Our laboratory customers burn off, calcine and reweigh small powder samples, and the vessels they use now contaminate the purer ones. We need a small laboratory crucible with a loose lid.

1. It holds a 30 ml sample of up to 90 g, with at least 10 mm of wall above the powder.
2. It is fired again and again at up to 1000 °C, in a muffle furnace or over a burner, and is lifted out hot into room air.
3. It gives no metal to the sample. It is cleaned in dilute nitric or hydrochloric acid. The sample can be seen from the side, and the inside of the cup has no sharp corner that traps powder.
4. It stands on a flat furnace shelf. Closed and empty, it does not tip on a 15° slope. It also sits in burner triangles whose inscribed circle is 32 to 36 mm.
5. Closed, it is at most 50 mm across and 75 mm high, so that customers can fill a furnace with them.
6. The empty pair weighs less than 45 g, because small weight losses are read against it.
7. The lid keeps spatter in and dust out, and stays on when pushed sideways. It comes free within 8 mm of straight lift. Gas from the sample must escape by itself before the inside reaches 100 Pa over the room.
8. The lid can be lifted hot with a wire hook or closed tongs, 4 mm across at the tip.
9. Any lid fits any cup.
10. We expect to sell 2,000 a year. It is a middle-priced consumable: customers will pay for purity, but they replace it when it is worn.

The maker is a laboratory glass and ceramics shop with lathes, torches, kilns, presses, saws, grinding and polishing. It buys tube, rod, plate, powders and metal fittings from the usual suppliers.

## Design

The loads are small. The sample weighs 0.88 N and the empty pair at most 0.44 N. Heat, purity and handling will decide this design, so I start with the material.

**What survives 1000 °C and stays clean**

Borosilicate glass softens well below 1000 °C. Platinum is a metal, opaque and far too dear. Dense alumina takes the heat, but I can't see through it, and it expands by about 8 millionths a kelvin, which makes a hot lift into cold air risky. Clear fused quartz expands by 0.55 millionths, about a fifteenth of that. It is over 99.9% silica, it bears nitric and hydrochloric acid, and it is transparent. Its strain point is near 1120 °C, so I rate the crucible to 1100 °C. I make both pieces of it, with no coating, gasket or metal.

The choice has a price. Hydrofluoric acid, fluorides, hot alkalis and alkaline fluxes attack quartz, and so does hot phosphoric acid. Sodium from bare fingers starts crystals on the hot surface, which later whiten and flake. The customer must use clean gloves or tongs.

**A cup for a shelf and a triangle**

A plain cylinder is the cheapest shape. But a 40 mm cylinder only perches on the wires of a 36 mm triangle, with 2 mm of overlap, and one slim enough to enter the triangle falls through. The cup therefore has to narrow towards the base.

I keep 40 mm at the rim and leave the top 21 mm of wall upright. Below that, the flank draws in over 15 mm of height, on two opposed arcs of 12.5 mm radius, to an upright stem 30 mm across. The stem enters the smallest triangle and ends in a 4 mm heel and a flat 22 mm across. A 32 mm circle meets the flank about 25 mm above the base and a 36 mm circle about 28 mm above it. Closed and holding 90 g, the cup balances about 29 mm up, so the wires hold it near its centre of gravity. One long arc from the upright wall to the heel would meet the 32 mm circle only 6 to 9 mm above the base, however high it started. Most of the cup would then stand above the wires, where a knock could tip out a sample at 1000 °C.

The flank leans at least 23° where the wires touch. If friction gives no help, each of three wires pushes with (0.88 + 0.36) / (3 × sin 23°) = 1.1 N, which is little for a 2 mm wall.

The flat must also be wide enough for the slope. The cup's 28 g is centred about 28 mm up and the lid's 9 g about 56 mm up, so the pair balances at (28 × 28 + 9 × 56) / 37 = 35 mm. With an 11 mm radius to tip over, the limit is atan(11 / 35), about 17°.

Wall and floor are 2 mm. At 3 mm the cup alone would weigh about 40 g, and with the lid the pair would pass 45 g. The sample doesn't need the thickness. With the cup hanging in a triangle, 0.88 N spread over the 22 mm floor is 0.0023 MPa, and a simply supported plate then sees about 1.2 × 0.0023 × (11/2)² = 0.08 MPa. The 2 mm is there for handling.

The height is 56 mm. The inside takes about 20.8 ml up to the top of the flank, 35 mm above the base. Each further millimetre adds π × 18² = 1.02 ml. The 30 ml level is therefore at about 44 mm, with nearly 12 mm of wall above it. The inside heel has a 2 mm radius and runs smoothly into floor and stem, and the flank is nowhere flatter than 53°, so a spatula or a rinse reaches everything.

**A loose lid with an outside skirt**

A flat disc would vent and lift well, but a sideways push sends it off. A plug that drops into the mouth stays on, but its skirt hangs in the spatter and scrapes powder off the wall. I put the skirt outside the cup. It is 5 mm deep, so the lid is free after 5 mm of lift.

The bore is 42 mm over a 40 mm cup. Heat hardly matters to this gap: the rim grows only 40 × 0.55e-6 × 980 = 0.02 mm. The scatter of the tube matters more. If both diameters vary by 1.5%, the worst pair is 41.4 over 40.6 mm, which still leaves 0.8 mm across.

The lid rests on the cup's rim, whose edges are rounded at 0.8 mm and leave a 0.4 mm flat land. The corner inside the lid has a 1 mm radius, so its seat is flat out to 40 mm. At nominal sizes the lid can sit 0.8 mm off centre and still lie flat. Pushed the last 0.2 mm, until the skirt touches, the rim's edge climbs the corner and lifts the lid on that side by up to 0.2 mm. The joint isn't meant to be gas tight, but dust may enter there, so the dust trial must include a lid pushed aside.

Venting sets the lid's thickness. At 2 mm the lid weighs 8.8 g, and 0.086 N over the 36 mm mouth is 85 Pa. A 3 mm top would add 3.5 g and bring it to about 119 Pa, over the limit.

For the handle, a solid knob would need a firm grip from hot tongs. An upright ring lets a closed tip pass through and lift. Mine is 2 mm rod, 9 mm outside with a 5 mm hole, which leaves 1 mm to spare on the 4 mm tip. The lid's own weight pulls the ring's two sides with only 0.086 / 6.3 = 0.014 MPa, and bending in the ring stays near 0.1 MPa. A sideways knock is the real danger, so the ring stands on a foot that sweeps up from 7 mm across, and the joint is blended at 0.6 mm.

**Flame work at 2,000 a year**

Quartz is too stiff when hot to press or blow like bottle glass, and sintered silica would come out cloudy. At this volume a glass lathe and an oxyhydrogen flame suit both pieces, with no dedicated moulds beyond simple graphite tools.

The cup starts as 40 × 2 mm tube. The end is closed, the stem and flank worked in against a graphite profile and the base paddled flat. The cup is then parted off and its rim fire polished. The shape must be round, no wider than the tube and even in wall, and nothing may cut the rim after the flame.

The lid starts as 45 × 1.5 mm tube, closed and paddled flat, which is why its shoulder is rounded at 3 mm. The pip left by closing is drawn up into the foot. The rod is wound round a 5 mm graphite pin, a bend of 3.5 mm radius at its centreline or 1.75 rod diameters, and fused on. The skirt's edge is fire polished.

Both pieces are annealed, the lid with its weld complete, and then washed in dilute acid and rinsed in deionised water. Only tube and rod are bought.

Assembly is a check more than a job. The neck is viewed under polarised light for leftover stress. The cup stands on a flat plate and must not rock. The lid goes on and must seat, turn and lift freely. The two are wrapped separately and boxed as a pair.

**Against the brief**

1. Sample: met, 30 ml with nearly 12 mm of wall above it, where 10 mm is asked; 90 g loads the floor to about 0.08 MPa, and quartz is usually allowed about 7 MPa in tension.
2. Firing: 1000 °C in a furnace is met by the 1100 °C rating. The number of firings before the quartz clouds, repeated hot lifts, and a burner flame that may be hotter in one spot, are to be tested.
3. Purity and cleaning: met by bare quartz for the acids named, with a clear wall and a smallest inside radius of 2 mm in the cup. A blank firing should confirm the purity.
4. Standing: met on the slope, at about 17° against 15°. The cup fits triangles from 32 to 36 mm, and their wires hold it 25 to 28 mm above the base, within about 4 mm of the filled cup's centre of gravity. A hard knock could still tip out a sample at 1000 °C, so its steadiness there is to be tested.
5. Size: met, 45 mm across (limit 50) and 67.5 mm high with the ring (limit 75).
6. Mass: met, 37 g where the limit is 45 g.
7. Lid: met for lift, free after 5 of the 8 mm allowed, and for venting, at about 85 of 100 Pa, as long as each lid is kept under 10 g. Staying on is met for a push on the lid's side, which a trial should confirm: the skirt is widest from 1 to 4.3 mm below the top of the rim, with the cup's upright wall right behind it, so the push has no lever to tip the lid. The ring is a weak spot: a sideways push at its top starts to tip the lid at about 0.086 × 18 / 12 = 0.13 N, and if held can push it off. Staying on is missed there and remains open: the handle must come lower, and the buyer must say how hard a push on it the lid has to bear. The instructions must also tell the customer to lift straight up by the ring and never to push it. The lid slows dust and spatter but doesn't seal, so whether it keeps enough of them out and in isn't shown; trial firings must measure what gets past.
8. Lifting: met, with a 5 mm hole for a 4 mm tip.
9. Interchange: met, with 0.8 mm left across the worst pair, provided that rim and bore keep within the assumed 1.5%, which the maker must confirm by gauging.
10. Volume: 2,000 a year is about 8 pairs a working day; whether batch lathe work keeps up isn't shown until the flame time per pair is known. Price: not costed; tube, rod and flame work must be priced before release.

The weakest place is the lid's neck, a small weld in brittle glass. A chipped or clouded piece is replaced, not repaired.

design.py (build123d, millimetres) builds the pieces and their assembly, and ends with product, the parts list, where each made piece names the folder of its shop programs. Its other words: bodies: what moves as one, the first standing still; joints: a tree, each at 0 in the pose drawn; loose: taken away before the rest moves; stops: copies that meet at the end of a range; order: each copy with the way it comes from, and how far; show: about six seconds of the product at work; carries: the load of its use; yearly: how many are made in a year; spec: the ratings, loads, sizes and flows of such a product.

FILE: design.py
from math import acos, asin, degrees

from build123d import *


CUP_D = 40
CUP_H = 56
WALL = 2  # wall and floor
FLAT_D = 22
HEEL_R = 4
STEM_H = 20  # the stem is upright from the heel to here
FLANK_H = 35  # the flank sweeps out from the stem to here, and the wall is upright above
RIM_R = 0.8  # fire-polished edges of the rim

LID_D = 45
LID_H = 7
LID_TOP = 2  # thickness over the seat
SKIRT_WALL = 1.5
SHOULDER_R = 3
SEAT_R = 1  # under one wall, so that the seat stays flat past the rim
LIP_R = 0.7  # fire-polished edge of the skirt
FOOT_D = 7  # the pip that sweeps up from the lid to carry the ring
FOOT_H = 1.5
FOOT_R = 3

RING_D = 9
ROD_D = 2
NECK_R = 0.6  # the waist where ring and foot flow into one

LIFT = 25  # how far tongs raise the lid

# The flank is two equal arcs, tangent to each other, to the stem and to the upright wall.
FLANK_IN = (CUP_D - FLAT_D) / 2 - HEEL_R
FLANK_R = (FLANK_IN**2 + (FLANK_H - STEM_H) ** 2) / (4 * FLANK_IN)
FLANK_ANGLE = degrees(asin((FLANK_H - STEM_H) / (2 * FLANK_R)))
LID_BORE = LID_D - 2 * SKIRT_WALL
SKIRT_DEPTH = LID_H - LID_TOP
FOOT_ANGLE = degrees(acos(1 - FOOT_H / FOOT_R))
FOOT_Z = LID_TOP + FOOT_H
BEND_R = (RING_D - ROD_D) / 2
RING_Z = FOOT_Z + BEND_R


def make_cup():
    """Origin in the middle of the base."""
    with BuildPart() as cup:
        # The outside, then the room one wall inside it
        for inset, mode in ((0, Mode.ADD), (WALL, Mode.SUBTRACT)):
            with BuildSketch(Plane.XZ):
                with BuildLine():
                    base = Line((0, inset), (FLAT_D / 2, inset))
                    heel = JernArc(base @ 1, base % 1, HEEL_R - inset, 90)
                    stem = Line(heel @ 1, (FLAT_D / 2 + HEEL_R - inset, STEM_H))
                    sweep = JernArc(stem @ 1, stem % 1, FLANK_R + inset, -FLANK_ANGLE)
                    flank = JernArc(sweep @ 1, sweep % 1, FLANK_R - inset, FLANK_ANGLE)
                    Polyline(flank @ 1, (CUP_D / 2 - inset, CUP_H), (0, CUP_H), base @ 0)
                make_face()
            revolve(axis=Axis.Z, mode=mode)
        fillet(cup.edges().group_by(Axis.Z)[-1], RIM_R)
    return cup.part


def make_lid():
    """Cap and ring, fused into one. Origin in the middle of the seat, which rests on the rim."""
    with BuildPart() as lid:
        # Cap
        with BuildSketch(Plane.XY.offset(-SKIRT_DEPTH)):
            Circle(LID_D / 2)
        extrude(amount=LID_H)
        fillet(lid.edges().group_by(Axis.Z)[-1], SHOULDER_R)
        # Seat and skirt
        with BuildSketch():
            Circle(LID_BORE / 2)
        extrude(amount=-SKIRT_DEPTH, mode=Mode.SUBTRACT)
        fillet(lid.edges(Select.LAST).group_by(Axis.Z)[-1], SEAT_R)
        fillet(lid.edges().group_by(Axis.Z)[0], LIP_R)
        # Foot
        with BuildSketch(Plane.XZ):
            with BuildLine():
                flare = JernArc((FOOT_D / 2, LID_TOP), (-1, 0), FOOT_R, -FOOT_ANGLE)
                Polyline(flare @ 1, (0, FOOT_Z), (0, LID_TOP), flare @ 0)
            make_face()
        revolve(axis=Axis.Z)
        # Ring
        with BuildSketch(Plane.YZ):
            with Locations((0, RING_Z + BEND_R)):
                Circle(ROD_D / 2)
        revolve(axis=Axis((0, 0, RING_Z), (0, 1, 0)))
        # Neck
        fillet(lid.edges(Select.NEW), NECK_R)
    return lid.part


if __name__ == "__main__":
    assembly = Compound(children=[
        Location((0, 0, 0)) * make_cup(),  # Cup-1
        Location((0, 0, CUP_H)) * make_lid(),  # Lid-1
    ])

product = {
    "name": "Quartz crucible with lid, 30 ml",
    "yearly": 2000,
    "pieces": {
        "Cup": {"folder": "cup", "material": "quartz glass", "finish": "clear"},
        "Lid": {"folder": "lid", "material": "quartz glass", "finish": "clear"},
    },
    "bodies": {"cup": ["Cup-1"], "lid": ["Lid-1"]},
    # The lid lies on the rim by its weight alone, so gas from the sample can raise it.
    "joints": [{"name": "lift", "type": "turn-slide", "on": "cup", "moves": "lid",
                "at": [0, 0, CUP_H], "axis": [0, 0, 1], "range": [0, LIFT], "loose": True}],
    "stops": [{"joint": "lift.slide", "at": 0, "between": ["Lid-1", "Cup-1"]}],
    "order": [
        {"put": ["Cup-1"]},
        {"put": ["Lid-1"], "from": [0, 0, 1], "travel": LIFT},
    ],
    "show": [
        {"move": {"lift.slide": LIFT}, "seconds": 1.5},
        {"move": {"lift.turn": 90}, "seconds": 1.5},
        {"move": {"lift.slide": 0}, "seconds": 1.5},
        {"move": {"lift.turn": 0}, "seconds": 1.5},
    ],
    "carries": [{"on": ["Cup-1"], "newtons": 1}],  # a 30 ml sample of dense powder
    "spec": {
        "size": [LID_D, LID_D, CUP_H + RING_Z + RING_D / 2],
        "grams": 37,
        "range_c": [20, 1100],
        "bar": 0,
        "wetted": ["Cup-1", "Lid-1"],
        "meets": ["air", "HNO3", "HCl", "H2SO4"],
        "mates": [
            ["Cup-1", "flat base on a furnace shelf", [0, 0, 0], [0, 0, -1]],
            ["Cup-1", f"crucible rim {CUP_D}", [0, 0, CUP_H], [0, 0, 1]],
            ["Lid-1", f"lid for crucible rim {CUP_D}", [0, 0, CUP_H], [0, 0, -1]],
        ],
    },
}
